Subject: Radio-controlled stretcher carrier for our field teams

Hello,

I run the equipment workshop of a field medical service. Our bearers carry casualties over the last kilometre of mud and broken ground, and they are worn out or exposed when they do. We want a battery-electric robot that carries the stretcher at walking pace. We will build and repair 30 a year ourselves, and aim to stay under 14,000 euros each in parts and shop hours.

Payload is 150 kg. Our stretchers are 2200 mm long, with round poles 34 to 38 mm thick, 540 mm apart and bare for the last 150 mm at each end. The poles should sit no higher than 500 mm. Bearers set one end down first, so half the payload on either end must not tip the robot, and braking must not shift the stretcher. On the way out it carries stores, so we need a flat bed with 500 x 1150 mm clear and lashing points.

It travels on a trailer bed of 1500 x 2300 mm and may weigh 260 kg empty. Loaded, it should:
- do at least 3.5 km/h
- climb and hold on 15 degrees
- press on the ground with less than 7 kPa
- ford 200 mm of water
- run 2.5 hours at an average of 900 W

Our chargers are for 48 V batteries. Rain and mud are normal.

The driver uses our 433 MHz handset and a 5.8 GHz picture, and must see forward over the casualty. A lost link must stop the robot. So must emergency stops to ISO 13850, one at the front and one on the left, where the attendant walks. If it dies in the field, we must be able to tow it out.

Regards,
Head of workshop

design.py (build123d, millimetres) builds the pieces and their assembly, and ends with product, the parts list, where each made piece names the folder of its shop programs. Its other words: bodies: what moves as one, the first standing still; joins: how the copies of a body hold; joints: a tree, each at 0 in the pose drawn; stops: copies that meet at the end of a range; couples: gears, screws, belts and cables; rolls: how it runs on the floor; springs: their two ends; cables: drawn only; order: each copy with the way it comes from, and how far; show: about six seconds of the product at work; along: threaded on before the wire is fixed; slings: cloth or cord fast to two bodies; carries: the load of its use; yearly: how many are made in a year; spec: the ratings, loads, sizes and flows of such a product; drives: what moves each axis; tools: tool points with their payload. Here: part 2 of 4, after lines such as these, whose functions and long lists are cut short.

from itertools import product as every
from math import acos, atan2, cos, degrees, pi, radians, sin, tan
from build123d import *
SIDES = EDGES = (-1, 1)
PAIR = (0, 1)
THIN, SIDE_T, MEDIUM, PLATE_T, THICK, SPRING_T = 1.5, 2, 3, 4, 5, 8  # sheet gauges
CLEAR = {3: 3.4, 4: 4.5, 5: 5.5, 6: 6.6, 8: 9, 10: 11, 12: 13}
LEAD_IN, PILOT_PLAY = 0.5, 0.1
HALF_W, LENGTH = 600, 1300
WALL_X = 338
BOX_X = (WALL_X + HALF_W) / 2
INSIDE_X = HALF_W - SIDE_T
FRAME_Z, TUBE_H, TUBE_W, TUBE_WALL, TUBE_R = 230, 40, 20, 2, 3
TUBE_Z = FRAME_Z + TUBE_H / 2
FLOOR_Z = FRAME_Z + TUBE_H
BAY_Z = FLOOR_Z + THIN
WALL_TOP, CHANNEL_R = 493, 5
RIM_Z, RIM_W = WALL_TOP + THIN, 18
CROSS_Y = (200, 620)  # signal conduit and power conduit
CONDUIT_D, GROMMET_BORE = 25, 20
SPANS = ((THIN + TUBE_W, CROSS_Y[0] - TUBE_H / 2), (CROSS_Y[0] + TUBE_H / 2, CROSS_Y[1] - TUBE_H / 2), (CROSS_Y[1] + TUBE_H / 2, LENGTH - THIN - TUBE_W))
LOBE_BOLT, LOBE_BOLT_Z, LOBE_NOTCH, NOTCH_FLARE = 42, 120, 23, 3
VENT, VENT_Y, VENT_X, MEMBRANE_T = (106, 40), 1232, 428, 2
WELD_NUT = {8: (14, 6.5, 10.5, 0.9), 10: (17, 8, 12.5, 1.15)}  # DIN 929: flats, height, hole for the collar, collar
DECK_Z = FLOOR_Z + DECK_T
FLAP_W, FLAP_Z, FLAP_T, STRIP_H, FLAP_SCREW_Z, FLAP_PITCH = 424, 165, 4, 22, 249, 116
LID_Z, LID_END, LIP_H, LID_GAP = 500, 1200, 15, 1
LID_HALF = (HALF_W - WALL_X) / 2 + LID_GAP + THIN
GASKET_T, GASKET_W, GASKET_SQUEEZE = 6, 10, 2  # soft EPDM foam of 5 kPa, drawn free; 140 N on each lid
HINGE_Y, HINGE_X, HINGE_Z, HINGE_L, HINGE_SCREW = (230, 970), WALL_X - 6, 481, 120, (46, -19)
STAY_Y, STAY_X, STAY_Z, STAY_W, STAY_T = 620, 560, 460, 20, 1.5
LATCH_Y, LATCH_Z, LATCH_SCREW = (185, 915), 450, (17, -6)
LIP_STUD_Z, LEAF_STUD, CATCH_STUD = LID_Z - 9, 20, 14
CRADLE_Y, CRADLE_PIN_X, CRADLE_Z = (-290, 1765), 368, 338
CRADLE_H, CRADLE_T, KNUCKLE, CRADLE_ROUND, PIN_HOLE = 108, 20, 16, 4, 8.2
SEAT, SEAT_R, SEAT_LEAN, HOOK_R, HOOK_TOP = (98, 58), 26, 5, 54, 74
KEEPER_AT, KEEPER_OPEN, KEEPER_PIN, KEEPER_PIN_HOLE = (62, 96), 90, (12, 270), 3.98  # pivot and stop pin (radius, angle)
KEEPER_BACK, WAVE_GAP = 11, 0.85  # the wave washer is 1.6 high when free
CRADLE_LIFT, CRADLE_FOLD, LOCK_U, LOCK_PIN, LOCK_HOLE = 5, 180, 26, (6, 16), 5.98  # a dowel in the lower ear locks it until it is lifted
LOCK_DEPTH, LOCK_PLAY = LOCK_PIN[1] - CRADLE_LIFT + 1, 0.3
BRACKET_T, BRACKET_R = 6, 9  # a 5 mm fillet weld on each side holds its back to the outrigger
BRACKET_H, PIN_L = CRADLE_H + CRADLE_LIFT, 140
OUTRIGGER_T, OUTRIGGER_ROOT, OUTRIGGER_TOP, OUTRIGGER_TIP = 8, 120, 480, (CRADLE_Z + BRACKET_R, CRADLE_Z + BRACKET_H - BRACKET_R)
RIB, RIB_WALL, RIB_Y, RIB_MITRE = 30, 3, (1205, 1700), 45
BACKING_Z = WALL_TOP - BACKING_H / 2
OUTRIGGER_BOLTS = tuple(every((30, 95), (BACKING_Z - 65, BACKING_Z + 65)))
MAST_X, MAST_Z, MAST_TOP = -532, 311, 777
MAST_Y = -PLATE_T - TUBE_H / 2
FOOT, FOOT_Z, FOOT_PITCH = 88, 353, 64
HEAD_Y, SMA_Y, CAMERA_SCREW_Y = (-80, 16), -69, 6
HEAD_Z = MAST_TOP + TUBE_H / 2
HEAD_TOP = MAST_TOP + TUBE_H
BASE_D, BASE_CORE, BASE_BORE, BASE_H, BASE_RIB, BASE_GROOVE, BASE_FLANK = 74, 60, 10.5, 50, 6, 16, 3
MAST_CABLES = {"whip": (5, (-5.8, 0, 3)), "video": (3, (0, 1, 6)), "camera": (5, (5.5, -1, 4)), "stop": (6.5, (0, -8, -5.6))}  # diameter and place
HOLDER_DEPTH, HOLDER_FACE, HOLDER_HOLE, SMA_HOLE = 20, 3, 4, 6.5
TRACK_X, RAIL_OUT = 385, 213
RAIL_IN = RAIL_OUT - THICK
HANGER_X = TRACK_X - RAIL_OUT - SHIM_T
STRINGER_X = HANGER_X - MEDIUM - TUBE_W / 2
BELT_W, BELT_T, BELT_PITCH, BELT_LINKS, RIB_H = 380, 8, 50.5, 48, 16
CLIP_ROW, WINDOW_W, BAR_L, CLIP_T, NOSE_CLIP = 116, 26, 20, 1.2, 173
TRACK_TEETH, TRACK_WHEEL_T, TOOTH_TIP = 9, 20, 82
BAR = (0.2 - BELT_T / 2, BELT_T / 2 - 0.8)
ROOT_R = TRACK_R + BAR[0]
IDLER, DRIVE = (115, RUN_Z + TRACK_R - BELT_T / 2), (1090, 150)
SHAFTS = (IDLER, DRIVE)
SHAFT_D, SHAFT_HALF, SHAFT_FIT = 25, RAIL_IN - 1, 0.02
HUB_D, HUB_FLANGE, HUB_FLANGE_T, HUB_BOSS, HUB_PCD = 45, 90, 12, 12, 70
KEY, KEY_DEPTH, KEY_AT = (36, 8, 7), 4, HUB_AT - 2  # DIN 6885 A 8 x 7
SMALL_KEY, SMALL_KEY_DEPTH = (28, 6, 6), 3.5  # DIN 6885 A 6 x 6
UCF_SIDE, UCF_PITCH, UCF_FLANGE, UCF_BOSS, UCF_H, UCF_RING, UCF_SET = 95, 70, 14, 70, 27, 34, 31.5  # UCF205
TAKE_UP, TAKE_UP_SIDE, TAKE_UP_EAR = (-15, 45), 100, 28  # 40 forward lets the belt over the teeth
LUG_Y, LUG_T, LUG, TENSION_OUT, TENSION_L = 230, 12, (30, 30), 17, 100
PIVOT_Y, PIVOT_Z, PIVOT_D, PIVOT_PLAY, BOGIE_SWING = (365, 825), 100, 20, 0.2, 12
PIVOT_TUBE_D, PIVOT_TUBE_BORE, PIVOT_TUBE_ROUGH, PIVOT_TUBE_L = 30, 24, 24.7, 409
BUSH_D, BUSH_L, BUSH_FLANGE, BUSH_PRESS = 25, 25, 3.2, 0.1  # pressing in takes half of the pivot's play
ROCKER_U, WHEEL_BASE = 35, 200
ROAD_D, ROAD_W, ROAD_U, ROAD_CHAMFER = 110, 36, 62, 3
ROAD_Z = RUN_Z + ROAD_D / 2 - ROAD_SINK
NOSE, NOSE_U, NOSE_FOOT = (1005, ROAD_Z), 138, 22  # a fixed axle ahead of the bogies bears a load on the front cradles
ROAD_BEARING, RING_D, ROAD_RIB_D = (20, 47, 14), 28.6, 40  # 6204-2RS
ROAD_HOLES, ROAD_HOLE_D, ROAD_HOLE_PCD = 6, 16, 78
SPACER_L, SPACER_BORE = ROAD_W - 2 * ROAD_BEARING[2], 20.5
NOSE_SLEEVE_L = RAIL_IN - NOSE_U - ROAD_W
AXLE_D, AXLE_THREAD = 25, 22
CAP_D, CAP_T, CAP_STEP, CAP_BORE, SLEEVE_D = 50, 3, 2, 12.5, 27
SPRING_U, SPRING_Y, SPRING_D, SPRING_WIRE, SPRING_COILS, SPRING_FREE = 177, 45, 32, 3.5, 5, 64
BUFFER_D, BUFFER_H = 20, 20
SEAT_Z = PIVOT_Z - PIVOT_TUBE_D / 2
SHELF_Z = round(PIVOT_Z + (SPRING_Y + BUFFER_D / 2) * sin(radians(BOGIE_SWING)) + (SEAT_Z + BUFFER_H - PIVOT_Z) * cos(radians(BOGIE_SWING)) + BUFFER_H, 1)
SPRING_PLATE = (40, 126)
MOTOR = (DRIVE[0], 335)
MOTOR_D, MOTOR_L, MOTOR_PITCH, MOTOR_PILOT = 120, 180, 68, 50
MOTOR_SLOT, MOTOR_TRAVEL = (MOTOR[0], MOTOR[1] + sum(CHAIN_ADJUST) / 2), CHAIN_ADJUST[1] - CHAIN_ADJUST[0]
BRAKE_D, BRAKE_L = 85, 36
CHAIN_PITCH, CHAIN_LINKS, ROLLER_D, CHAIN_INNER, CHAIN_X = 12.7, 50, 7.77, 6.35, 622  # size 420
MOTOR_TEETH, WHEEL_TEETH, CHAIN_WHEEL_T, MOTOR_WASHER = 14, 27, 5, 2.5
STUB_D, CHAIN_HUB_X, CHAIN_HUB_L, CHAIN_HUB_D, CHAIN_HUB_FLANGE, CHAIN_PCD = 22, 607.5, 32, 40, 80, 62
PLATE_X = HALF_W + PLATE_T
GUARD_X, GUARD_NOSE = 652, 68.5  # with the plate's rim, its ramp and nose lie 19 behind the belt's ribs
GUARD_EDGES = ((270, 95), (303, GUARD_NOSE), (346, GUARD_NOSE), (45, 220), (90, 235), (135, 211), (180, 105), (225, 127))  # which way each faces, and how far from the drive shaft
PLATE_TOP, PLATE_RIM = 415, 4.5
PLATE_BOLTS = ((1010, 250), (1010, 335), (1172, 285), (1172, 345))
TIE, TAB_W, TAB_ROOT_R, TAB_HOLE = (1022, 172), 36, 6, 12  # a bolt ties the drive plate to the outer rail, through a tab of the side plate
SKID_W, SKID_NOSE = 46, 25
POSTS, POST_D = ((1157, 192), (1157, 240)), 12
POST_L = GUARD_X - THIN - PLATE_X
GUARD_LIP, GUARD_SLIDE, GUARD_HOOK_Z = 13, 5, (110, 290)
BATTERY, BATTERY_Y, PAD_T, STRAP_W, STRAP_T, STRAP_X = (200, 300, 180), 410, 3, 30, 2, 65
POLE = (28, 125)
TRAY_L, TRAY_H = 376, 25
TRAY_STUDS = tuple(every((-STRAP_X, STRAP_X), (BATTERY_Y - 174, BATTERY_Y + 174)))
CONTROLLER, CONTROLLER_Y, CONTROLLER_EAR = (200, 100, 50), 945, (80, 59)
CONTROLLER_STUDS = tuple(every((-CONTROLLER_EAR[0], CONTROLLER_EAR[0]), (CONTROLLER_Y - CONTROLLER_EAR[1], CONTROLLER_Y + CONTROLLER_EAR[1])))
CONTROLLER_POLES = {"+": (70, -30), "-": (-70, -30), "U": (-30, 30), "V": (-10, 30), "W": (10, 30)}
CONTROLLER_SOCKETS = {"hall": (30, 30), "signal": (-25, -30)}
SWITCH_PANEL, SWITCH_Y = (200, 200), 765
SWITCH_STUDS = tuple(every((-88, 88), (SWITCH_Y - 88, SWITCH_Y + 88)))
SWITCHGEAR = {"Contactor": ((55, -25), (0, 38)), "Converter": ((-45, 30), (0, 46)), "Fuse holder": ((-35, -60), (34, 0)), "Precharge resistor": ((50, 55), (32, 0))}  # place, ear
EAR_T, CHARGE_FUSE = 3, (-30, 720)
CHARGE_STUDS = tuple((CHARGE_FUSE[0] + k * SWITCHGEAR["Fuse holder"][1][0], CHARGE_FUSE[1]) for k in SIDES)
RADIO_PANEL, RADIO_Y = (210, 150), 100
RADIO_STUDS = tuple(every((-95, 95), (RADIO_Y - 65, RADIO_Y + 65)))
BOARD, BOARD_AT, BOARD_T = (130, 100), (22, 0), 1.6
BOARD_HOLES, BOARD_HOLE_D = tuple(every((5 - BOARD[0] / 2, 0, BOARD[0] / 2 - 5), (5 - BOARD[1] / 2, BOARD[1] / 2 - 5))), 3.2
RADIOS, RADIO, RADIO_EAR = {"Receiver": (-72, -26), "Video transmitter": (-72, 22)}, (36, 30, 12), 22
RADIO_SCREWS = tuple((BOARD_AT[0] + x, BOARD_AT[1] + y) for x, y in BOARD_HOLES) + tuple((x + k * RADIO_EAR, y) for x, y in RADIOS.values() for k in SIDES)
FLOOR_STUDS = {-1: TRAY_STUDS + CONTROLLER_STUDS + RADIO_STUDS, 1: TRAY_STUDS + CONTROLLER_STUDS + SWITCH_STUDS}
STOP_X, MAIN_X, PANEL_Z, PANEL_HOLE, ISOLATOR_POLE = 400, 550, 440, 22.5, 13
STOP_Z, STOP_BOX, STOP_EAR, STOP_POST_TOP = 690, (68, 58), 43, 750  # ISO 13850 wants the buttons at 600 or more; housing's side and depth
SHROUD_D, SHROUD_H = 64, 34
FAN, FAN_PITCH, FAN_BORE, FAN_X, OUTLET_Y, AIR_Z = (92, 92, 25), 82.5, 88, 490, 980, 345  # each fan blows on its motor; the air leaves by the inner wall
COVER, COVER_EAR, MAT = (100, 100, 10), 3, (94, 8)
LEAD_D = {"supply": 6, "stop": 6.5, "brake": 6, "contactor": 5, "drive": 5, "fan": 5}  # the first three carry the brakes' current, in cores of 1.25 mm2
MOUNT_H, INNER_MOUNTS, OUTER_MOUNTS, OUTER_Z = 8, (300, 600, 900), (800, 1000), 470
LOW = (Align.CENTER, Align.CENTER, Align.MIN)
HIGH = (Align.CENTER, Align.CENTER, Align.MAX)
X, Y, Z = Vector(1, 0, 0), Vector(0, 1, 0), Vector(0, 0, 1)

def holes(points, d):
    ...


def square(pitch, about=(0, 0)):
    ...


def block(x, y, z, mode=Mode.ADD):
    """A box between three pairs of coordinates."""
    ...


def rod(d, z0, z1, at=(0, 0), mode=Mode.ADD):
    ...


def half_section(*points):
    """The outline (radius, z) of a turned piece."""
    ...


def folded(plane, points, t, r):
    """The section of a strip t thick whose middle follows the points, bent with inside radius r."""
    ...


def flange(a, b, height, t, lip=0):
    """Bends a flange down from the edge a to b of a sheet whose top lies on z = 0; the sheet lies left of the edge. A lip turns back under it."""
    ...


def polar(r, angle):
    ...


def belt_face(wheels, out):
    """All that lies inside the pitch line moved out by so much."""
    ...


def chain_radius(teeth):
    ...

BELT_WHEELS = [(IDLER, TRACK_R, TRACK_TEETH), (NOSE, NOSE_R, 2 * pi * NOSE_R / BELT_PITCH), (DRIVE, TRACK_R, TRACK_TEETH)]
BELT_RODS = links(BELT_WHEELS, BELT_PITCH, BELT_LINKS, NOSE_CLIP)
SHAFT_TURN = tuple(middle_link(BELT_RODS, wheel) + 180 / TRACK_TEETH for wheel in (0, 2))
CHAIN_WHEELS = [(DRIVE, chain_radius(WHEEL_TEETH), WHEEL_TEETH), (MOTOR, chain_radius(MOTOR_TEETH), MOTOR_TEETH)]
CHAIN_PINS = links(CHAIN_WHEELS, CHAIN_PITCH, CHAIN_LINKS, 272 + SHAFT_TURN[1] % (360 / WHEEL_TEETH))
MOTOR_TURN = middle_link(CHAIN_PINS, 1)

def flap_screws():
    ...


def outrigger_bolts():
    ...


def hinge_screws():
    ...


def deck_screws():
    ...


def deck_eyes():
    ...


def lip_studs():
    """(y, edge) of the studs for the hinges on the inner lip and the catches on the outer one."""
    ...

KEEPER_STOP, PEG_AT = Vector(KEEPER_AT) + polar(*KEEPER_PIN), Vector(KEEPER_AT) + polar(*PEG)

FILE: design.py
def make_tension_lug():
    with BuildPart() as lug:
        with BuildSketch() as outline:
            Rectangle(*LUG, align=(Align.MIN, Align.CENTER))
            fillet(outline.vertices().group_by(Axis.X)[-1], 8)
            holes([(TENSION_OUT, 0)], 10)
        extrude(amount=LUG_T)
    return lug.part


def make_take_up_plate():
    """It lies on z = 0 about the idler's axis; the tension screw pushes the ear at +x."""
    half, t = TAKE_UP_SIDE / 2, PLATE_T
    with BuildPart() as plate:
        with BuildSketch():
            RectangleRounded(TAKE_UP_SIDE - 4, TAKE_UP_SIDE - 4, 10)
            holes(square(UCF_PITCH), 10.5)
        extrude(amount=t)
        extrude(folded(Plane.XZ, [(half - 2 * t, t / 2), (half + 2 * t, t / 2), (half + 2 * t, TAKE_UP_EAR)], t, t), amount=18, both=True)
    return plate.part


EAR_Y = IDLER[0] + TAKE_UP_SIDE / 2 + 2.5 * PLATE_T


def make_spring_shelf():
    """Its edge at x = 0 is welded to the rail."""
    with BuildPart() as shelf:
        with BuildSketch() as outline:
            Rectangle(RAIL_IN - SPRING_U + SPRING_PLATE[0] / 2, SPRING_PLATE[1], align=(Align.MIN, Align.CENTER))
            fillet(outline.vertices().group_by(Axis.X)[-1], 12)
            holes([(RAIL_IN - SPRING_U, k * SPRING_Y) for k in SIDES], 6)
        extrude(amount=SPRING_T)
    return shelf.part


def make_spring_seat():
    with BuildPart() as seat:
        with BuildSketch():
            RectangleRounded(*SPRING_PLATE, 12)
            holes([(0, k * SPRING_Y) for k in SIDES], 6)
        extrude(amount=SPRING_T)
    return seat.part


def make_bogie_spring():
    with BuildPart() as spring:
        Cylinder(SPRING_D / 2, SHELF_Z - SEAT_Z, align=LOW)
        Hole(SPRING_D / 2 - SPRING_WIRE)
    return spring.part


def make_buffer():
    with BuildPart() as buffer:
        Cylinder(BUFFER_D / 2, BUFFER_H, align=LOW)
        rod(6, 0, -8)
    return buffer.part


def make_rocker():
    drop = ROAD_Z - PIVOT_Z
    with BuildPart() as rocker:
        with BuildSketch():
            for k in SIDES:
                SlotCenterPoint((k * WHEEL_BASE / 4, drop / 2), (k * WHEEL_BASE / 2, drop), 44)
            Circle(26)
            holes([(0, 0)], PIVOT_TUBE_D + 0.3)
            holes([(k * WHEEL_BASE / 2, drop) for k in SIDES], AXLE_D + 0.3)
        extrude(amount=PLATE_T)
    return rocker.part


def make_pivot_tube():
    half, seat, bore = PIVOT_TUBE_L / 2, PIVOT_TUBE_L / 2 - BUSH_L - 1, BUSH_D / 2
    end = [(PIVOT_TUBE_BORE / 2, seat - 2), (PIVOT_TUBE_ROUGH / 2, seat - 2), (PIVOT_TUBE_ROUGH / 2, seat), (bore, seat), (bore, half - LEAD_IN), (bore + LEAD_IN, half), (PIVOT_TUBE_D / 2, half)]
    with BuildPart() as tube:
        revolve(half_section(*end, *[(r, -z) for r, z in end[::-1]]), Axis.Z)
    return tube.part


def make_pivot_bush():
    bore, r = PIVOT_D / 2, (BUSH_D + BUSH_PRESS) / 2
    with BuildPart() as bush:
        revolve(half_section((bore, -BUSH_L), (r - LEAD_IN, -BUSH_L), (r, LEAD_IN - BUSH_L), (r, 0), (PIVOT_TUBE_D / 2, 0), (PIVOT_TUBE_D / 2, BUSH_FLANGE), (bore, BUSH_FLANGE)), Axis.Z)
    return bush.part


END_TAP, END_DRILL = 24, 30


def end_thread(z, way):
    """An M10 hole in a shaft's end, which faces that way."""
    revolve(half_section((0, z), (5, z), (5, z - way * END_TAP), (4.25, z - way * END_TAP), (4.25, z - way * END_DRILL), (0, z - way * (END_DRILL + 4.25 / tan(radians(70))))), Axis.Z, mode=Mode.SUBTRACT)


def make_pivot_shaft():
    with BuildPart() as shaft:
        Cylinder((PIVOT_D - PIVOT_PLAY) / 2, 2 * RAIL_IN)
        chamfer(shaft.edges().filter_by(GeomType.CIRCLE), LEAD_IN)
        for way in SIDES:
            end_thread(way * RAIL_IN, way)
    return shaft.part


JOURNAL_D, JOURNAL_END, RELIEF = ROAD_BEARING[0] - 0.01, ROAD_U + ROAD_W - 0.5, (9.4, 4)


def make_road_axle():
    r, tip, (neck, relief) = JOURNAL_D / 2, JOURNAL_END + AXLE_THREAD, RELIEF
    end = [(AXLE_D / 2, ROAD_U), (r, ROAD_U), (r, JOURNAL_END - 1), (r - 1, JOURNAL_END), (neck / 2, JOURNAL_END), (neck / 2, JOURNAL_END + relief), (6, JOURNAL_END + relief), (6, tip - 1.2), (4.8, tip), (0, tip)]
    with BuildPart() as axle:
        revolve(half_section(*end, *[(r, -z) for r, z in end[::-1]]), Axis.Z)
    return axle.part


NOSE_END = RAIL_IN - 0.5


def make_nose_axle():
    """Its ends stop short of the rails, so that each bolt clamps sleeve and inner rings on the shoulder."""
    r = JOURNAL_D / 2
    end = [(AXLE_D / 2, NOSE_U), (r, NOSE_U), (r, NOSE_END - 1), (r - 1, NOSE_END), (0, NOSE_END)]
    with BuildPart() as axle:
        revolve(half_section(*end, *[(r, -z) for r, z in end[::-1]]), Axis.Z)
        for way in SIDES:
            end_thread(way * NOSE_END, way)
    return axle.part


SEAT_D = ROAD_BEARING[1] - 0.1  # twice the tolerance of bore and ring; if wet nylon lets go, the rib between the rings still holds the wheel


def make_road_wheel():
    half, rib, r = ROAD_W / 2, SPACER_L / 2, SEAT_D / 2
    face = [(ROAD_RIB_D / 2, rib), (r, rib), (r, half - 1), (r + 1, half), (ROAD_D / 2 - ROAD_CHAMFER, half), (ROAD_D / 2, half - ROAD_CHAMFER)]
    with BuildPart() as wheel:
        revolve(half_section(*face, *[(r, -z) for r, z in face[::-1]]), Axis.Z)
        with PolarLocations(ROAD_HOLE_PCD / 2, ROAD_HOLES):
            Hole(ROAD_HOLE_D / 2)
    return wheel.part


def sleeve(length):
    with BuildPart() as spacer:
        Cylinder(SLEEVE_D / 2, length, align=LOW)
        Hole(SPACER_BORE / 2)
    return spacer.part


def make_wheel_spacer():
    return sleeve(SPACER_L)


def make_nose_sleeve():
    return sleeve(NOSE_SLEEVE_L)


def make_wheel_cap():
    """It clamps the inner rings, and keeps the wheel on if a bearing fails."""
    with BuildPart() as cap:
        rod(SLEEVE_D, 0, CAP_STEP)
        rod(CAP_D, CAP_STEP, CAP_STEP + CAP_T)
        Hole(CAP_BORE / 2)
    return cap.part


def keyseat(key, depth, d, z):
    with BuildSketch(Plane.YZ.offset(d / 2 - depth)) as seat:
        with Locations((0, z)):
            SlotOverall(key[0], key[1], rotation=90)
    extrude(seat.sketch, amount=d, mode=Mode.SUBTRACT)


def make_idler_shaft():
    with BuildPart() as shaft:
        Cylinder((SHAFT_D - SHAFT_FIT) / 2, 2 * SHAFT_HALF)
        chamfer(shaft.edges().filter_by(GeomType.CIRCLE), 1)
        for e in EDGES:
            keyseat(KEY, KEY_DEPTH, SHAFT_D, e * KEY_AT)
    return shaft.part


STUB_AT = CHAIN_HUB_X - TRACK_X
STUB_END = STUB_AT + CHAIN_HUB_L - 0.5
STUB_KEY_AT = STUB_AT + CHAIN_HUB_L / 2 - 0.5


def make_drive_shaft():
    r, stub = (SHAFT_D - SHAFT_FIT) / 2, (STUB_D - SHAFT_FIT) / 2
    with BuildPart() as shaft:
        revolve(half_section((0, -SHAFT_HALF), (r - 1, -SHAFT_HALF), (r, 1 - SHAFT_HALF), (r, STUB_AT), (stub, STUB_AT), (stub, STUB_END - LEAD_IN), (stub - LEAD_IN, STUB_END), (0, STUB_END)), Axis.Z)
        end_thread(STUB_END, 1)
        for e in EDGES:
            keyseat(KEY, KEY_DEPTH, SHAFT_D, e * KEY_AT)
        keyseat(SMALL_KEY, SMALL_KEY_DEPTH, STUB_D, STUB_KEY_AT)
    return shaft.part


def keyway_top(key, depth, d):
    return d / 2 - depth + key[2] + 0.3


def hub(bore, boss_d, flange_d, back, front, key, depth):
    """A flange that ends on z = 0, a pilot in front of it, and a boss behind if back is more than the flange."""
    with BuildPart() as body:
        rod(flange_d, -HUB_FLANGE_T, 0)
        rod(boss_d - PILOT_PLAY, 0, front)
        rod(boss_d, -back, 0)
        Hole(bore / 2)
        ends = body.edges().filter_by(GeomType.CIRCLE).group_by(Axis.Z)
        chamfer(ends[0] + ends[-1], LEAD_IN)
        block((0, keyway_top(key, depth, bore)), (-key[1] / 2, key[1] / 2), (-back, front), Mode.SUBTRACT)
    return body.part


HUB_BACK, HUB_SET = HUB_FLANGE_T + HUB_BOSS, -HUB_FLANGE_T - HUB_BOSS / 2
HUB_BOLTS = [tuple(polar(HUB_PCD / 2, angle))[:2] for angle in (60, 180, 300)]
CHAIN_BOLTS = [tuple(polar(CHAIN_PCD / 2, angle))[:2] for angle in (45, 135, 225, 315)]


def make_wheel_hub():
    with BuildPart() as body:
        add(hub(SHAFT_D, HUB_D, HUB_FLANGE, HUB_BACK, TRACK_WHEEL_T, KEY, KEY_DEPTH))
        with Locations(*HUB_BOLTS):
            Hole(8 / 2)
        with Locations((0, 0, HUB_SET)):
            Cylinder(6 / 2, HUB_D, rotation=(-90, 0, 0), align=LOW, mode=Mode.SUBTRACT)
    return body.part


def track_wheel_outline():
    with BuildSketch() as outline:
        Circle(ROOT_R)
        with PolarLocations(0, TRACK_TEETH):
            Polygon((ROOT_R - 4, -12), (TOOTH_TIP, -5), (TOOTH_TIP, 5), (ROOT_R - 4, 12), align=None)
        fillet(outline.vertices(), 3.5)
    return outline.sketch


def make_track_wheel():
    with BuildPart() as wheel:
        extrude(track_wheel_outline(), amount=TRACK_WHEEL_T)
        Hole(HUB_D / 2)
        with Locations(*HUB_BOLTS):
            Hole(CLEAR[8] / 2)
    return wheel.part


def make_bearing_housing():
    with BuildPart() as housing:
        with BuildSketch():
            RectangleRounded(UCF_SIDE, UCF_SIDE, (UCF_SIDE - UCF_PITCH) / 2)
            holes(square(UCF_PITCH), 12)
        extrude(amount=UCF_FLANGE)
        revolve(half_section((0, 0), (UCF_BOSS / 2, 0), (UCF_BOSS / 2, UCF_FLANGE), (UCF_BOSS / 2 - 3, UCF_H), (0, UCF_H)), Axis.Z)
        Hole(UCF_RING / 2)
        rod(UCF_RING + 4, 9, 23, mode=Mode.SUBTRACT)
    return housing.part


def make_bearing_insert():
    with BuildPart() as ring:
        rod(UCF_RING, 1.7, 35.8)
        rod(UCF_RING + 4, 9, 23)
        Hole(SHAFT_D / 2)
        with Locations((0, 0, UCF_SET)):
            Cylinder(6 / 2, UCF_RING, rotation=(-90, 0, 0), align=LOW, mode=Mode.SUBTRACT)
    return ring.part


def at_rods():
    """Frames on the belt's cross rods: x points out of the loop."""
    return [Pos(point) * Rot(0, 0, angle) for point, angle, _ in BELT_RODS]


def make_track_belt():
    half, near, far, t = BELT_W / 2, CLIP_ROW - WINDOW_W / 2, CLIP_ROW + WINDOW_W / 2, BELT_T / 2
    with BuildPart() as cleat:
        for start, end, height in ((-half, -far - 3, RIB_H), (3 - near, -30, RIB_H), (-30, 30, RIB_H - 6), (30, near - 3, RIB_H), (far + 3, half, RIB_H)):
            with BuildSketch(Plane.XY.offset(start)):
                Polygon((1, -11), (t + height, -4), (t + height, 4), (1, 11), align=None)
            extrude(amount=end - start)
        for k in SIDES:
            block(BAR, (-BAR_L / 2, BAR_L / 2), (k * (near - 6), k * (far + 6)))
            with BuildSketch(Plane.XY.offset(k * (ROAD_U - 9))):  # guide lugs beside the road wheels
                Polygon((2, 9), (-t - 11, 3), (-t - 11, -3), (2, -9), align=None)
            extrude(amount=5, both=True)
    with BuildPart() as belt:
        with BuildSketch():
            add(belt_face(BELT_WHEELS, t))
            add(belt_face(BELT_WHEELS, -t), mode=Mode.SUBTRACT)
        extrude(amount=half, both=True)
        for k in SIDES:
            block((0, LENGTH), (0, LID_Z), (k * near, k * far), Mode.SUBTRACT)
        with Locations(*at_rods()):
            add(cleat.part)
    return belt.part


def make_clip_row():
    """One row of the belt's steel clips, crimped over the bars between its windows, with the cords that run in the rubber beside them."""
    cord = WINDOW_W / 2 + 3
    with BuildPart() as clip:
        block((BAR[0] - 0.7, BAR[1] + CLIP_T), (-BAR_L / 2 - CLIP_T, BAR_L / 2 + CLIP_T), (1 - WINDOW_W / 2, WINDOW_W / 2 - 1))
        fillet(clip.edges().filter_by(Axis.Z).group_by(Axis.X)[-1], CLIP_T)
        block((-BELT_T, BAR[1]), (-BAR_L / 2, BAR_L / 2), (-WINDOW_W, WINDOW_W), Mode.SUBTRACT)
        block((-1, BAR[1] + 0.4), (-2, 2), (-cord, cord))
    with BuildPart() as row:
        with BuildSketch(Plane.XY.offset(-cord), Plane.XY.offset(cord)):
            add(belt_face(BELT_WHEELS, 0.4))
            add(belt_face(BELT_WHEELS, -0.4), mode=Mode.SUBTRACT)
        extrude(amount=1.5, both=True)
        with Locations(*at_rods()):
            add(clip.part)
    return row.part


# ---------------------------------------------------------------- drives

def guard_corners(inset=0):
    """Where each edge of the guard begins, anticlockwise from the bottom one."""
    edges = [(angle, reach - inset) for angle, reach in GUARD_EDGES]
    return [Vector(DRIVE) + (polar(q, a + 90) - polar(p, b + 90)) / sin(radians(b - a)) for (a, p), (b, q) in zip(edges[-1:] + edges, edges)]


def make_drive_plate():
    corners = guard_corners(-PLATE_RIM)
    with BuildPart() as plate:
        with BuildSketch() as outline:
            Polygon(*corners[:4], (MOTOR[0] + 55, PLATE_TOP), (MOTOR[0] - 45, PLATE_TOP), *corners[6:], align=None)
            fillet(outline.vertices(), 2 * PLATE_T)
            holes(PLATE_BOLTS, CLEAR[8])
            holes([TIE], CLEAR[10])
            holes([DRIVE], SHAFT_D + 9)
            holes(square(UCF_PITCH, DRIVE), 24)
            holes([NOSE], 20)
            with Locations(MOTOR_SLOT):
                SlotCenterToCenter(MOTOR_TRAVEL, MOTOR_PILOT + 0.4, rotation=90, mode=Mode.SUBTRACT)
            with Locations(*square(MOTOR_PITCH, MOTOR_SLOT)):
                SlotCenterToCenter(MOTOR_TRAVEL, CLEAR[8], rotation=90, mode=Mode.SUBTRACT)
        extrude(amount=PLATE_T)
    return plate.part


def make_skid():
    """It stands on the drive plate's rim, and takes stones in place of the guard."""
    heel, low, high, top = guard_corners(PLATE_T / 2 - PLATE_RIM)[:4]
    with BuildPart() as skid:
        extrude(folded(Plane.XY, [heel + 2 * PLATE_T * X, low, high, high + (top - high).normalized() * SKID_NOSE], PLATE_T, PLATE_T), amount=SKID_W, dir=Z)
    return skid.part


def make_right_guard():
    corners, relief = guard_corners(2 * THIN), 0.5
    with BuildPart() as guard:
        with BuildSketch():
            Polygon(*corners, align=None)
            holes(POSTS, CLEAR[6])
        extrude(amount=-THIN)
        for a, b in zip(corners, corners[1:] + corners[:1]):
            step = (b - a).normalized() * relief
            flange(a + step, b - step, GUARD_X - PLATE_X, THIN, GUARD_LIP if a == corners[6] else 0)
    return guard.part


def make_left_guard():
    with BuildPart() as guard:
        mirror(make_right_guard(), about=Plane.XY)
    return guard.part


def make_guard_hook():
    """It stands on the drive plate along y = 0, with its nose over the guard's rear lip."""
    nose, gap = 1 - GUARD_SLIDE, THIN + 0.3
    with BuildPart() as hook:
        with BuildSketch():
            Polygon((0.5, 0), (16, 0), (16, 7), (nose, 7), (nose, gap + 1), (nose + 1, gap), (0.5, gap), align=None)
        extrude(amount=PLATE_T / 2, both=True)
    return hook.part


POST_TAP, POST_DRILL = 14, 19


def make_guard_post():
    with BuildPart() as post:
        revolve(half_section((0, 0), (POST_D / 2, 0), (POST_D / 2, POST_L), (3, POST_L), (3, POST_L - POST_TAP), (2.5, POST_L - POST_TAP), (2.5, POST_L - POST_DRILL),
                             (0, POST_L - POST_DRILL - 2.5 / tan(radians(70)))), Axis.Z)
    return post.part


def sprocket_outline(teeth):
    """Roller seats, flanks struck from the neighbouring seats, and a gap on +x."""
    r, seat, step = chain_radius(teeth), 4, 360 / teeth
    flank, tip = CHAIN_PITCH - seat, chain_radius(teeth) * cos(pi / teeth) + 3.6
    a, b = polar(r, 0), polar(r, step)
    top = polar(tip, step - degrees(acos((tip ** 2 + r ** 2 - flank ** 2) / (2 * tip * r))))
    foot = a + (b - a) * (seat / CHAIN_PITCH)
    flip = lambda p: Vector(p.X, -p.Y)
    with BuildSketch() as outline:
        with BuildLine():
            for k in range(teeth):
                turn = lambda p, more=0: p.rotate(Axis.Z, (k + more) * step)
                ThreePointArc(turn(flip(foot)), turn(polar(r - seat, 0)), turn(foot))
                RadiusArc(turn(foot), turn(top), -flank)
                Line(turn(top), turn(flip(top), 1))
                RadiusArc(turn(flip(top), 1), turn(flip(foot), 1), -flank)
        make_face()
    return outline.sketch


def make_chain_wheel():
    with BuildPart() as wheel:
        with BuildSketch():
            add(sprocket_outline(WHEEL_TEETH))
            holes([(0, 0)], CHAIN_HUB_D + 0.2)
            holes(CHAIN_BOLTS, CLEAR[8])
        extrude(amount=CHAIN_WHEEL_T)
    return wheel.part


def make_chain_hub():
    with BuildPart() as body:
        add(hub(STUB_D, CHAIN_HUB_D, CHAIN_HUB_FLANGE, HUB_FLANGE_T, CHAIN_HUB_L - HUB_FLANGE_T, SMALL_KEY, SMALL_KEY_DEPTH))
        with Locations(*CHAIN_BOLTS):
            Hole(8 / 2)
    return body.part


def make_end_washer():
    with BuildPart() as washer:
        Cylinder(17, MEDIUM, align=LOW)
        Hole(10.5 / 2)
    return washer.part


MOTOR_KEY, MOTOR_KEY_AT, MOTOR_SEAT = (20, 6, 6), 18, (6, 30)
MOTOR_LEADS, LEAD_AT = {"U": -30, "V": -10, "W": 10, "hall": 30}, HALF_W - BOX_X


def make_gear_motor():
    with BuildPart() as case:
        rod(MOTOR_PILOT, 0, 3)
        rod(MOTOR_D, -60, 0)
        rod(MOTOR_D - 18, -MOTOR_L, -60)
        rod(MOTOR_D - 6, -MOTOR_L, 10 - MOTOR_L)
        with Locations((0, 0, 10 - MOTOR_L)):
            with PolarLocations(MOTOR_D / 2 - 7, 18):
                Box(8, 3, MOTOR_L - 70, align=LOW)
        block((-13, 13), (45, MOTOR_D / 2), (-LEAD_AT - 39, -LEAD_AT + 39))
        rod(25, -40, 3, mode=Mode.SUBTRACT)
        rod(32, -40, -30, mode=Mode.SUBTRACT)
        for at in square(MOTOR_PITCH):
            rod(8, -18, 0, at, Mode.SUBTRACT)
    return case.part


def make_motor_shaft():
    with BuildPart() as shaft:
        rod(32, -40, -30)
        rod(25, -30, MOTOR_SEAT[0])
        rod(STUB_D - SHAFT_FIT, MOTOR_SEAT[0], MOTOR_SEAT[1] - 0.5)
        rod(14, MOTOR_SEAT[0], MOTOR_SEAT[1] + 11)
        keyseat(MOTOR_KEY, SMALL_KEY_DEPTH, STUB_D, MOTOR_KEY_AT)
    return shaft.part


def make_brake():
    with BuildPart() as brake:
        Cylinder(BRAKE_D / 2, BRAKE_L, align=HIGH)
        chamfer(brake.edges().group_by(Axis.Z)[0], 3)
        block((-8, 8), (35, 48), (-28, -12))
        block((-58, -40), (-6, 6), (-26, -22))  # hand release, which latches
    return brake.part


def make_motor_sprocket():
    with BuildPart() as sprocket:
        with Locations((0, 0, CHAIN_X - HALF_W - 2.9)):
            add(extrude(sprocket_outline(MOTOR_TEETH), amount=5.8, mode=Mode.PRIVATE))
        rod(36, *MOTOR_SEAT)
        Hole(STUB_D / 2)
        block((0, keyway_top(MOTOR_KEY, SMALL_KEY_DEPTH, STUB_D)), (-3, 3), MOTOR_SEAT, Mode.SUBTRACT)
    return sprocket.part


def make_chain():
    pins = [point for point, _, _ in CHAIN_PINS]
    with BuildPart() as chain:
        with BuildSketch() as plates:
            add(belt_face(CHAIN_WHEELS, 4))
            add(belt_face(CHAIN_WHEELS, -4.4), mode=Mode.SUBTRACT)
            with Locations(*pins):
                Circle(5.9)
        for k in SIDES:
            with Locations((0, 0, k * (CHAIN_INNER + 3) / 2 - 1.5)):
                add(extrude(plates.sketch, amount=3, mode=Mode.PRIVATE))
        with Locations(*pins):
            Cylinder(ROLLER_D / 2, CHAIN_INNER + 2)
    return chain.part


# ---------------------------------------------------------------- electrics

def make_battery():
    with BuildPart() as pack:
        Box(*BATTERY, align=LOW)
        fillet(pack.edges().filter_by(Axis.Z), 8)
        for k in SIDES:
            rod(18, BATTERY[2], BATTERY[2] + 5, (k * POLE[0], POLE[1]))
            rod(8, BATTERY[2], BATTERY[2] + 16, (k * POLE[0], POLE[1]))
    return pack.part


def make_battery_tray():
    side = BATTERY[0] / 2 + 0.3 + THIN / 2
    with BuildPart() as tray:
        extrude(folded(Plane.XZ, [(-side, TRAY_H), (-side, THIN / 2), (side, THIN / 2), (side, TRAY_H)], THIN, THIN), amount=TRAY_L / 2, both=True)
        with Locations(*[(x, y - BATTERY_Y) for x, y in TRAY_STUDS]):
            Hole(CLEAR[6] / 2)
    return tray.part


def make_battery_pad():
    with BuildPart() as pad:
        with BuildSketch():
            RectangleRounded(BATTERY[0] - 4, BATTERY[1] - 4, 8)
            RectangleRounded(BATTERY[0] - 84, BATTERY[1] - 84, 8, mode=Mode.SUBTRACT)
        extrude(amount=PAD_T)
    return pad.part


def make_strap_pad():
    with BuildPart() as pad:
        Box(STRAP_W, BATTERY[1] - 20, GASKET_T, align=LOW)
    return pad.part


def make_battery_strap():
    t, leg = STRAP_T, BATTERY[1] / 2 + 0.3 + STRAP_T / 2
    top = BATTERY[2] + PAD_T + GASKET_T - GASKET_SQUEEZE + t / 2
    half = [(leg, top), (leg, t / 2), (TRAY_L / 2, t / 2)]
    with BuildPart() as strap:
        extrude(folded(Plane.YZ, [(-y, z) for y, z in half[::-1]] + half, t, t), amount=STRAP_W / 2, both=True)
        with Locations(*[(0, y - BATTERY_Y) for _, y in TRAY_STUDS[:2]]):
            Hole(7.5 / 2)
    return strap.part

def make_heat_spreader():
    with BuildPart() as plate:
        with BuildSketch():
            RectangleRounded(CONTROLLER[0] + 20, CONTROLLER[1] + 40, 6)
            holes([(x, y - CONTROLLER_Y) for x, y in CONTROLLER_STUDS], CLEAR[6])
        extrude(amount=MEDIUM)
    return plate.part


def make_motor_controller():
    w, l, h = CONTROLLER
    with BuildPart() as case:
        with BuildSketch():
            RectangleRounded(w, l + 36, 5)
            holes([(x, y - CONTROLLER_Y) for x, y in CONTROLLER_STUDS], CLEAR[6])
        extrude(amount=EAR_T)
        Box(w, l - 2, h, align=LOW)
        with Locations((0, 0, h)):
            with GridLocations(1, 8, 1, 5):
                Box(w, 4, 16, mode=Mode.SUBTRACT)
        for at in CONTROLLER_POLES.values():
            rod(14, h, h + 4, at)
            rod(6, h, h + 14, at)
        for at in CONTROLLER_SOCKETS.values():
            rod(15, h, h + 10, at)
    return case.part


def gear_studs():
    return [(x + k * u, y + k * v) for (x, y), (u, v) in SWITCHGEAR.values() for k in SIDES]


def make_switch_panel():
    with BuildPart() as panel:
        with BuildSketch():
            RectangleRounded(*SWITCH_PANEL, 6)
            holes([(x, y - SWITCH_Y) for x, y in SWITCH_STUDS], CLEAR[6])
            holes(gear_studs(), 5)
        extrude(amount=MEDIUM)
    return panel.part


def ears(name, width):
    u, v = SWITCHGEAR[name][1]
    with BuildSketch() as foot:
        SlotCenterPoint((0, 0), (u, v), width)
        holes([(u, v), (-u, -v)], CLEAR[5])
    extrude(foot.sketch, amount=EAR_T)


def make_contactor():
    with BuildPart() as contactor:
        ears("Contactor", 18)
        rod(54, 0, 58)
        for k in SIDES:
            rod(8, 58, 72, (k * 14, 0))
        block((-6, 6), (12, 22), (58, 64))
    return contactor.part


def make_converter():
    with BuildPart() as converter:
        ears("Converter", 18)
        Box(74, 72, 32, align=LOW)
        with Locations((0, 0, 32)):
            with GridLocations(8, 1, 5, 1):
                Box(4, 72, 14, mode=Mode.SUBTRACT)
    return converter.part


def make_fuse_holder():
    with BuildPart() as holder:
        ears("Fuse holder", 16)
        Box(48, 20, 24, align=LOW)
        for k in SIDES:
            rod(5, 24, 32, (k * 16, 0))
    return holder.part


def make_precharge_resistor():
    with BuildPart() as resistor:
        ears("Precharge resistor", 14)
        Box(46, 16, 16, align=LOW)
        for k in SIDES:
            rod(3, 16, 22, (k * 18, 0))
    return resistor.part


def make_radio_panel():
    with BuildPart() as panel:
        with BuildSketch():
            RectangleRounded(*RADIO_PANEL, 6)
            holes([(x, y - RADIO_Y) for x, y in RADIO_STUDS], CLEAR[6])
            holes(RADIO_SCREWS, 4.2)
        extrude(amount=MEDIUM)
    return panel.part


def make_control_board():
    with BuildPart() as board:
        with BuildSketch():
            Rectangle(*BOARD)
            holes(BOARD_HOLES, BOARD_HOLE_D)
        extrude(amount=BOARD_T)
    return board.part


def make_radio():
    with BuildPart() as radio:
        with BuildSketch():
            SlotCenterToCenter(2 * RADIO_EAR, 9)
            holes([(k * RADIO_EAR, 0) for k in SIDES], CLEAR[3])
        extrude(amount=BOARD_T)
        Box(*RADIO, align=LOW)
        rod(6.35, RADIO[2], RADIO[2] + 8, (-10, 0))
    return radio.part


PANEL_BODY = 42


def panel_unit(collar_d, body_d):
    """What stop button and socket share: a collar in front of z = 0, a threaded neck, and a body with two terminals behind."""
    rod(collar_d, 0, 5)
    rod(22, -16, 0)
    rod(body_d, -PANEL_BODY, -16)
    for k in SIDES:
        rod(6, -PANEL_BODY - 10, -PANEL_BODY, (k * 6, 0))


def make_stop_button():
    with BuildPart() as button:
        panel_unit(30, 20)
        for k in SIDES:
            rod(6, -PANEL_BODY - 10, -PANEL_BODY, (0, k * 6.5))
        revolve(half_section((0, 5), (9, 5), (9, 16), (20, 18), (20, 24), (12, 29), (0, 30)), Axis.Z)
    return button.part


def make_stop_shroud():
    """The button clamps it to its housing; brush slides over its rim, and a hand comes in by the two gaps."""
    with BuildPart() as shroud:
        r = SHROUD_D / 2
        revolve(half_section((PANEL_HOLE / 2, 0), (r, 0), (r, SHROUD_H), (r - 2, SHROUD_H), (r - 2, THIN), (PANEL_HOLE / 2, THIN)), Axis.Z)
        block((-16, 16), (-r, r), (SHROUD_H / 2, SHROUD_H), Mode.SUBTRACT)
    return shroud.part


def make_stop_box():
    """A stop button's housing. It lies on z = 0 with an ear above and below, and its neck lines the hole for the lead."""
    side, depth = STOP_BOX
    inside = side / 2 - MEDIUM
    with BuildPart() as box:
        Box(side, side, depth, align=LOW)
        fillet(box.edges().filter_by(Axis.Z), 5)
        with BuildSketch():
            SlotCenterToCenter(2 * STOP_EAR, 16, rotation=90)
            holes([(0, k * STOP_EAR) for k in SIDES], CLEAR[6])
        extrude(amount=EAR_T)
        rod(CLEAR[12] - 0.2, -TUBE_WALL, 0)
        block((-inside, inside), (-inside, inside), (EAR_T, depth - MEDIUM), Mode.SUBTRACT)
        rod(22, depth - MEDIUM, depth, mode=Mode.SUBTRACT)
        rod(9, -TUBE_WALL, EAR_T, mode=Mode.SUBTRACT)
    return box.part


def make_fan():
    with BuildPart() as fan:
        with BuildSketch():
            RectangleRounded(*FAN[:2], 4)
            holes([(0, 0)], FAN_BORE)
            holes(square(FAN_PITCH), CLEAR[4])
        extrude(amount=FAN[2])
        rod(38, 2, FAN[2])
        with Locations((0, 0, FAN[2] - 1.5)):
            Box(FAN[0], 3, 3)
            Box(3, FAN[1], 3)
        with Locations((0, 0, FAN[2] / 2 - 2)):
            with PolarLocations(30, 7):
                Box(25, 1.2, 20, rotation=(45, 0, 0))
    return fan.part


def make_filter_cover():
    """Louvres over a pocket for the filter mat."""
    with BuildPart() as cover:
        Box(*COVER, align=LOW)
        fillet(cover.edges().filter_by(Axis.Z), 5)
        rod(MAT[0], 0, MAT[1], mode=Mode.SUBTRACT)
        with GridLocations(1, 9, 1, 8):
            Box(66, 5.5, COVER[2], align=LOW, mode=Mode.SUBTRACT)
        with Locations((0, 0, COVER[2])):
            with Locations(*square(FAN_PITCH)):
                CounterBoreHole(CLEAR[4] / 2, 5, COVER[2] - COVER_EAR)
    return cover.part


def make_isolator():
    """It goes in from behind the plate, with two M8 studs; its nut and key are outside."""
    with BuildPart() as switch:
        rod(45, -PANEL_BODY, -THIN)
        rod(22, -THIN, 16)
        rod(12, 16, 26)
        block((-10, 10), (-3, 3), (22, 40))
        for k in SIDES:
            rod(8, -PANEL_BODY - 10, -PANEL_BODY, (k * ISOLATOR_POLE, 0))
    return switch.part


def make_charge_socket():
    with BuildPart() as socket:
        panel_unit(32, 20)
        rod(27, 5, 18)
    return socket.part


def make_panel_nut():
    with BuildPart() as nut:
        extrude(hexagon(28), amount=5)
        Hole(22 / 2)
    return nut.part


def make_cable_mount():
    """An adhesive base on z = 0 with its tie; the cable runs along x."""
    with BuildPart() as mount:
        Box(28, 11, 3, align=LOW)
        with BuildSketch(Plane.YZ):
            with Locations((0, MOUNT_H)):
                Circle(5.5)
                Circle(4.3, mode=Mode.SUBTRACT)
        extrude(amount=2, both=True)
    return mount.part


def make_grommet(grip):
    r, bore = CONDUIT_D / 2, GROMMET_BORE / 2
    with BuildPart() as grommet:
        revolve(half_section((bore, 2), (r + 3, 2), (r + 3, 0), (r, 0), (r, -grip), (r + 1, -grip), (r - 0.5, -grip - 2), (bore, -grip - 2)), Axis.Z)
    return grommet.part


def make_mast_grommet():
    """Its diaphragm closes round the four cables."""
    with BuildPart() as grommet:
        add(make_grommet(MEDIUM + THIN + PLATE_T + TUBE_WALL))
        rod(GROMMET_BORE, -1, 2)
        for d, (x, _, z) in MAST_CABLES.values():
            rod(d, -1, 2, (-x, z), Mode.SUBTRACT)
    return grommet.part


def make_post_grommet():
    """Its diaphragm closes round the front stop's lead."""
    with BuildPart() as grommet:
        add(make_grommet(THIN + TUBE_WALL))
        rod(GROMMET_BORE, -1, 2)
        rod(LEAD_D["stop"], -1, 2, mode=Mode.SUBTRACT)
    return grommet.part


# ---------------------------------------------------------------- standard parts

HEX = {4: (7, 2.8, 3.2, 5), 5: (8, 3.5, 4.7, 6.2), 6: (10, 4, 5.2, 7), 8: (13, 5.3, 6.8, 9.2), 10: (16, 6.4, 8.4, 11.4), 12: (18, 7.5, 10.8, 14.4)}  # flats, head, nut, lock nut
CLINCH = {4: (5.4, 7.9, 2), 5: (6.4, 8.7, 2)}  # shank, body, height


def hexagon(flats):
    with BuildSketch() as section:
        RegularPolygon(flats / 2, 6, major_radius=False)
    return section.sketch


def make_bolt(d, length):
    with BuildPart() as bolt:
        extrude(hexagon(HEX[d][0]), amount=HEX[d][1])
        rod(d, 0, -length)
    return bolt.part


def make_nut(d, flats, height, collar=0):
    with BuildPart() as nut:
        extrude(hexagon(flats), amount=height)
        if collar:
            rod(0.85 * flats, height, collar)
        Hole(d / 2)
    return nut.part


def make_lock_nut(d):
    return make_nut(d, HEX[d][0], *HEX[d][2:])


def make_weld_nut(d):
    flats, height, hole, collar = WELD_NUT[d]
    with BuildPart() as nut:
        extrude(hexagon(flats), amount=height)
        rod(hole - PILOT_PLAY, -collar, 0)
        Hole(d / 2)
    return nut.part


def make_screw(d, length, head_d, head_h):
    """A button or pan head."""
    with BuildPart() as screw:
        revolve(half_section((0, head_h), (0.3 * head_d, head_h), (head_d / 2, 0.3 * head_h), (head_d / 2, 0), (d / 2, 0), (d / 2, -length), (0, -length)), Axis.Z)
    return screw.part


def make_countersunk_screw(d, length):
    with BuildPart() as screw:
        revolve(half_section((0, 0), (1.12 * d, 0), (d / 2, -0.62 * d), (d / 2, -length), (0, -length)), Axis.Z)
    return screw.part


def make_ring(outside, bore, z0, z1):
    """Washers, rivet nuts, standoffs, bearing rings, and without a bore studs and set screws."""
    with BuildPart() as ring:
        rod(outside, z0, z1)
        if bore:
            Hole(bore / 2)
    return ring.part


def make_clinch_nut(d):
    with BuildPart() as nut:
        rod(CLINCH[d][0], -0.9, 0)
        rod(CLINCH[d][1], 0, CLINCH[d][2])
        Hole(d / 2)
    return nut.part


def make_key(length, width, height):
    """Its underside lies on x = 0, its length along z."""
    with BuildPart() as key:
        with BuildSketch(Plane.YZ):
            SlotOverall(length, width, rotation=90)
        extrude(amount=height)
    return key.part


def make_eye_bolt():
    with BuildPart() as eye:
        rod(8, -30, 0)
        rod(20, 0, 6)
        with Locations((0, 0, 18)):
            Torus(14, 4, rotation=(0, 90, 0))
    return eye.part


# ---------------------------------------------------------------- where the copies stand

def frame(at, way=Z, toward=None):
    """The piece's z points that way, and its x toward."""
    return Plane(origin=at, z_dir=way, x_dir=toward if toward is not None else Z.cross(way) if abs(way.Z) < 0.5 else X).location


def upright(x0, x1, y=0, z=0):
    """A plate drawn in (y, z) that fills x0 to x1."""
    return frame((min(x0, x1), y, z), X)


def track_x(s, u):
    return s * (TRACK_X + u)


def on_shaft(s, j, u=0, e=1):
    """On the idler (0) or drive shaft (1), u from the track's middle toward edge e; x points at the keys."""
    turn = polar(1, SHAFT_TURN[j])
    return frame((track_x(s, e * u), *SHAFTS[j]), s * e * X, Vector(0, turn.X, turn.Y))


def on_rail(s, e, u, at, way=1):
    return frame((track_x(s, e * u), *at), way * s * e * X)


def on_motor(s):
    turn = polar(1, MOTOR_TURN)
    return frame((s * HALF_W, *MOTOR), s * X, Vector(0, turn.X, turn.Y))


def road_axle(j, k):
    return NOSE if j == AT_NOSE else (PIVOT_Y[j] + k * WHEEL_BASE / 2, ROAD_Z)


def on_wheel(s, j, k, e, u=0):
    """So far out from a road wheel's inner face."""
    return on_rail(s, e, (NOSE_U if j == AT_NOSE else ROAD_U) + u, road_axle(j, k))


def in_box(s, x, y, z):
    return Pos(s * BOX_X + x, y, z)


def on_cradle(s, j):
    return Vector(s * CRADLE_PIN_X, CRADLE_Y[j], CRADLE_Z)


def on_keeper(s, j, at, out=0):
    """On the cradle's face that looks at the hull, or so far out from it."""
    side = s * (1 - 2 * j)
    return frame(on_cradle(s, j), s * Y) * frame((*tuple(at)[:2], side * (CRADLE_T / 2 + out)), side * Z)


def on_latch(s, j):
    return frame((s * HALF_W, LATCH_Y[j], LATCH_Z), s * X)


def on_front(x, z=PANEL_Z):
    return frame((x, LENGTH, z), Y)


def behind(place, wall):
    return place * Pos(0, 0, -wall) * Rot(180, 0, 0)


SJ, SE = list(every(SIDES, PAIR)), list(every(SIDES, EDGES))
SJE = list(every(SIDES, PAIR, EDGES))
AT_NOSE = 2
BOGIE_WHEELS = list(every(SIDES, PAIR, SIDES, EDGES))
WHEELS = BOGIE_WHEELS + [(s, AT_NOSE, -1, e) for s, e in SE]
RINGS = {(*key, n): on_wheel(*key, n * (ROAD_W - ROAD_BEARING[2])) for key in WHEELS for n in PAIR}
BEARING_BOLTS = {(s, j, e, n): at for s, j, e in SJE for n, at in enumerate(square(UCF_PITCH, SHAFTS[j]))}
LOBE_BOLTS = {(s, e, j, k): (PIVOT_Y[j] + k * LOBE_BOLT, LOBE_BOLT_Z) for s, e in SE for j in PAIR for k in SIDES}
SPRINGS = {(s, j, k): (track_x(s, -SPRING_U), PIVOT_Y[j] + k * SPRING_Y) for s, j, k in SJE}
FLAP_SCREWS = {(s, n): s * TRACK_X + x for s in SIDES for n, x in enumerate(flap_screws())}
WALL_BOLTS = {(s, n // len(OUTRIGGER_BOLTS), n): at for s in SIDES for n, at in enumerate(outrigger_bolts())}
LATCH_SCREWS = {(s, j, k): on_latch(s, j) * Pos(k * LATCH_SCREW[0], LATCH_SCREW[1]) for s, j, k in SJE}
STUD_GRIP = dict(enumerate((THIN + STRAP_T, MEDIUM + EAR_T, MEDIUM)))  # under the nuts of strap, controller and panel
STOPS = {-1: frame((MAST_X - TUBE_H / 2, MAST_Y + MAST_CABLES["stop"][1][1], STOP_Z), -X), 1: on_front(STOP_X, STOP_Z) * Pos(0, 0, TUBE_H)}  # on the mast, and on the front post
AIR_WAYS = {**{("inlet", s): on_front(s * FAN_X, AIR_Z) for s in SIDES}, **{("outlet", s): frame((s * WALL_X, OUTLET_Y, AIR_Z), -s * X) for s in SIDES}}
AIR_SCREWS = {(*key, n): place * Pos(at) for key, place in AIR_WAYS.items() for n, at in enumerate(square(FAN_PITCH))}
STAY_ENDS = {**{("lid", s): frame((s * STAY_X, STAY_Y, LID_Z - THIN), -Z) for s in SIDES}, **{("wall", s): frame((s * INSIDE_X, STAY_Y, STAY_Z), -s * X) for s in SIDES}}
CAMERA_AT = frame((MAST_X, HEAD_Y[1] + HOLDER_FACE, HEAD_Z), -Y)

# For each piece: its copies' keys and places.
PLACES = {
    "Rear tube": {(): Pos(0, THIN + TUBE_W / 2, TUBE_Z)},
    "Front tube": {(): Pos(0, LENGTH - THIN - TUBE_W / 2, TUBE_Z)},
    "Cross tube": {(j,): Pos(0, CROSS_Y[j], TUBE_Z) for j in PAIR},
    **{f"{name} stringer": {(s,): frame((s * STRINGER_X, sum(span) / 2, TUBE_Z), Z, Y) for s in SIDES} for name, span in zip(("Rear", "Middle", "Front"), SPANS)},
    "Hanger": {(s, j): frame((s * HANGER_X, PIVOT_Y[j], 0), s * X) for s, j in SJ},
    "Tow lug": {(s,): frame((s * STRINGER_X, 0, 0), X) for s in SIDES},
    "Outrigger backing": {(s, j): frame((s * (WALL_X + THIN), (THIN, LENGTH - THIN)[j], BACKING_Z), s * X, (1 - 2 * j) * Y) for s, j in SJ},
    "Mast backing": {(): frame((MAST_X, THIN, FOOT_Z), Y)},
    "Left tub": {(): Pos()},
    "Right tub": {(): Pos()},
    "Side plate": {(s,): upright(s * INSIDE_X, s * HALF_W) for s in SIDES},
    "Rear plate": {(): frame((0, THIN, 0), -Y)},
    "Front plate": {(): frame((0, LENGTH, 0), -Y)},
    "Top frame": {(s,): frame((s * BOX_X, 0, WALL_TOP if s > 0 else RIM_Z), s * Z, s * X) for s in SIDES},
    "Floor stud": {(s, n // 4, n): in_box(s, x, y, FLOOR_Z) for s in SIDES for n, (x, y) in enumerate(FLOOR_STUDS[s])},
    "Floor nut": {(s, n // 4, n): in_box(s, x, y, BAY_Z + STUD_GRIP[n // 4]) for s in SIDES for n, (x, y) in enumerate(FLOOR_STUDS[s])},
    "Weld nut M8": {**{("wall", *key): frame((key[0] * (WALL_X + THIN + MEDIUM), *at), key[0] * X) for key, at in WALL_BOLTS.items()},
                    **{("side", s, n): frame((s * INSIDE_X, *at), -s * X) for s in SIDES for n, at in enumerate(PLATE_BOLTS)},
                    **{("mast", n): frame((x, THIN + MEDIUM, z), Y) for n, (x, z) in enumerate(square(FOOT_PITCH, (MAST_X, FOOT_Z)))}},
    "Hinge nut": {(s, n): frame((s * (WALL_X + THIN), *at), s * X) for s in SIDES for n, at in enumerate(hinge_screws())},
    "Latch nut": {key: at * frame((0, 0, -SIDE_T), -Z) for key, at in LATCH_SCREWS.items()},
    "Rivet nut M6": {**{("flap", *key): frame((x, 0, FLAP_SCREW_Z), -Y) for key, x in FLAP_SCREWS.items()}, **{("deck", n): Pos(*at, FLOOR_Z) for n, at in enumerate(deck_screws())},
                     **{("stop", s, k): STOPS[s] * Pos(0, k * STOP_EAR) for s, k in SE}},
    "Floor grommet": {(s, j): in_box(s, 0, CROSS_Y[j], BAY_Z) for s, j in SJ},
    "Vent membrane": {(s,): frame((s * VENT_X, VENT_Y, WALL_TOP), -Z) for s in SIDES},
    "Deck": {(): Pos(0, 0, DECK_Z)},
    "Deck screw": {(n,): Pos(*at, DECK_Z) for n, at in enumerate(deck_screws())},
    "Eye bolt": {(n,): Pos(*at, DECK_Z) for n, at in enumerate(deck_eyes())},
    "Eye washer": {(n,): frame((*at, FLOOR_Z), -Z) for n, at in enumerate(deck_eyes())},
    "Lock nut M8": {**{("eye", n): frame((*at, FLOOR_Z - 2), -Z) for n, at in enumerate(deck_eyes())}, **{("cradle", s, j): frame(on_cradle(s, j) - BRACKET_T * Z, -Z) for s, j in SJ}},
    "Flap": {(s,): frame((s * TRACK_X, 0, FLAP_SCREW_Z), -Y) for s in SIDES},
    "Flap strip": {(s,): frame((s * TRACK_X, -FLAP_T, FLAP_SCREW_Z), -Y) for s in SIDES},
    "Flap screw": {key: frame((x, -FLAP_T - MEDIUM, FLAP_SCREW_Z), -Y) for key, x in FLAP_SCREWS.items()},
    # lids
    "Left lid": {(): Pos(-BOX_X, 0, LID_Z)},
    "Right lid": {(): Pos(BOX_X, 0, LID_Z)},
    "Lid gasket": {(s,): Pos(s * BOX_X, LID_END / 2, RIM_Z - GASKET_SQUEEZE / 2) for s in SIDES},
    **{name: {(s, j): frame((s * HINGE_X, HINGE_Y[j], HINGE_Z), -s * X) for s, j in SJ} for name in ("Wall leaf", "Lid leaf")},
    "Lid stay": {(s,): frame((0, STAY_Y, 0), Z, s * X) for s in SIDES},
    "Lid stud": {(s,): STAY_ENDS["lid", s] * Pos(0, 0, -THIN) for s in SIDES},
    **{name: {(s, e, y): frame((s * (BOX_X + e * (LID_HALF + out)), y, LIP_STUD_Z), s * e * X) for s in SIDES for y, e in lip_studs()} for name, out in (("Lip stud", -THIN), ("Lip nut", THIN))},
    "Wall stud": {**{("stay", s): STAY_ENDS["wall", s] * Pos(0, 0, -SIDE_T) for s in SIDES}, **{("fuse", n): in_box(-1, *at, FLOOR_Z) for n, at in enumerate(CHARGE_STUDS)}},
    **{name: {key: at * Pos(0, 0, STAY_T + z) for key, at in STAY_ENDS.items()} for name, z in (("Stay washer", 0), ("Stay nut", 1))},
    "Hinge screw": {(s, n): frame((s * (WALL_X - THIN), *at), -s * X) for s in SIDES for n, at in enumerate(hinge_screws())},
    **{f"Latch {name}": {(s, j): on_latch(s, j) for s, j in SJ} for name in ("base", "lever", "grip", "loop", "catch")},
    "Latch screw": {key: at * Pos(0, 0, THIN) for key, at in LATCH_SCREWS.items()},
    # cradles
    "Rear outrigger": {(s,): frame((max(s * WALL_X, s * (WALL_X - OUTRIGGER_T)), 0, 0), -X) for s in SIDES},
    "Front outrigger": {(s,): upright(s * WALL_X, s * (WALL_X - OUTRIGGER_T), LENGTH) for s in SIDES},
    "Outrigger rib": {(s,): frame((s * (WALL_X - OUTRIGGER_T - RIB / 2), sum(RIB_Y) / 2, BACKING_Z), Z, s * Y) for s in SIDES},
    "Outrigger screw": {key: frame((key[0] * (WALL_X - OUTRIGGER_T), *at), -key[0] * X) for key, at in WALL_BOLTS.items()},
    "Cradle bracket": {(s, j): frame(on_cradle(s, j) + BRACKET_H / 2 * Z, s * (2 * j - 1) * Z, -s * X) for s, j in SJ},
    "Cradle": {(s, j): frame(on_cradle(s, j), s * Y) for s, j in SJ},
    "Seat liner": {(s, j): frame(on_cradle(s, j), s * Y) * Pos(SEAT) for s, j in SJ},
    "Lock pin": {(s, j): Pos(on_cradle(s, j) + (-s * LOCK_U, 0, LOCK_DEPTH - LOCK_PIN[1])) for s, j in SJ},
    "Keeper peg": {(s, j): on_keeper(s, j, PEG_AT, 1) for s, j in SJ},
    "Keeper": {(s, j): frame(on_cradle(s, j), s * Y) * Pos(0, 0, s * (1 - 2 * j) * (CRADLE_T + PLATE_T) / 2 - PLATE_T / 2) for s, j in SJ},
    "Keeper screw": {(s, j): on_keeper(s, j, KEEPER_AT, -CRADLE_T) * Rot(180, 0, 0) for s, j in SJ},
    "Keeper pin": {(s, j): on_keeper(s, j, KEEPER_STOP, PLATE_T - 20) for s, j in SJ},
    **{name: {(s, j): on_keeper(s, j, KEEPER_AT, PLATE_T + out) for s, j in SJ} for name, out in (("Wave washer", 0), ("Keeper nut", WAVE_GAP))},
    "Cradle pin": {(s, j): Pos(on_cradle(s, j) + (BRACKET_H + BRACKET_T) * Z) for s, j in SJ},
    # mast
    "Mast": {(): Pos(MAST_X, MAST_Y, MAST_Z)},
    "Mast foot": {(): frame((MAST_X, 0, FOOT_Z), -Y)},
    "Mast head": {(): Pos(MAST_X, 0, HEAD_Z)},
    "Mast grommet": {(): frame((MAST_X, THIN + MEDIUM, FOOT_Z), Y)},
    "Head grommet": {(): Pos(MAST_X, MAST_Y, MAST_TOP + TUBE_WALL)},
    "Rivet nut M10": {(): Pos(MAST_X, MAST_Y, HEAD_TOP)},
    "Antenna base": {(): Pos(MAST_X, MAST_Y, HEAD_TOP)},
    "Whip antenna": {(): Pos(MAST_X, MAST_Y, HEAD_TOP + BASE_H)},
    "Antenna jack": {(): Pos(MAST_X, SMA_Y, HEAD_TOP - TUBE_WALL)},
    "Video antenna": {(): Pos(MAST_X, SMA_Y, HEAD_TOP)},
    "Camera holder": {(): CAMERA_AT},
    "Camera": {(): CAMERA_AT * Pos(0, 0, HOLDER_FACE)},
    "Lens nut": {(): CAMERA_AT * Rot(180, 0, 0)},
    "Holder screw": {(): frame((MAST_X, CAMERA_SCREW_Y, MAST_TOP), -Z)},
    "Bolt M8": {**{("mast", n): frame((x, -PLATE_T, z), -Y) for n, (x, z) in enumerate(square(FOOT_PITCH, (MAST_X, FOOT_Z)))},
                **{("plate", s, n): frame((s * PLATE_X, *at), s * X) for s in SIDES for n, at in enumerate(PLATE_BOLTS)},
                **{("motor", s, n): frame((s * PLATE_X, *at), s * X) for s in SIDES for n, at in enumerate(square(MOTOR_PITCH, MOTOR))},
                **{("wheel", s, n): on_shaft(s, 1, CHAIN_X + CHAIN_WHEEL_T / 2 - TRACK_X) * Pos(at) for s in SIDES for n, at in enumerate(CHAIN_BOLTS)}},
    # track units
    "Rail": {(s, e): upright(track_x(s, e * RAIL_IN), track_x(s, e * RAIL_OUT)) for s, e in SE},
    "Weld nut M10": {**{("rail", *key): on_rail(*key[:2], RAIL_IN, at, -1) for key, at in LOBE_BOLTS.items()},
                     **{("bearing", s, j, e, n): on_rail(s, e, RAIL_IN - UCF_FLANGE - MEDIUM, at, -1) for (s, j, e, n), at in BEARING_BOLTS.items()},
                     **{("rail", s, 1, "tie"): on_rail(s, 1, RAIL_IN, TIE, -1) for s in SIDES}},
    "Rail shim": {(s, j): on_rail(s, -1, RAIL_OUT, (PIVOT_Y[j], LOBE_BOLT_Z)) for s, j in SJ},
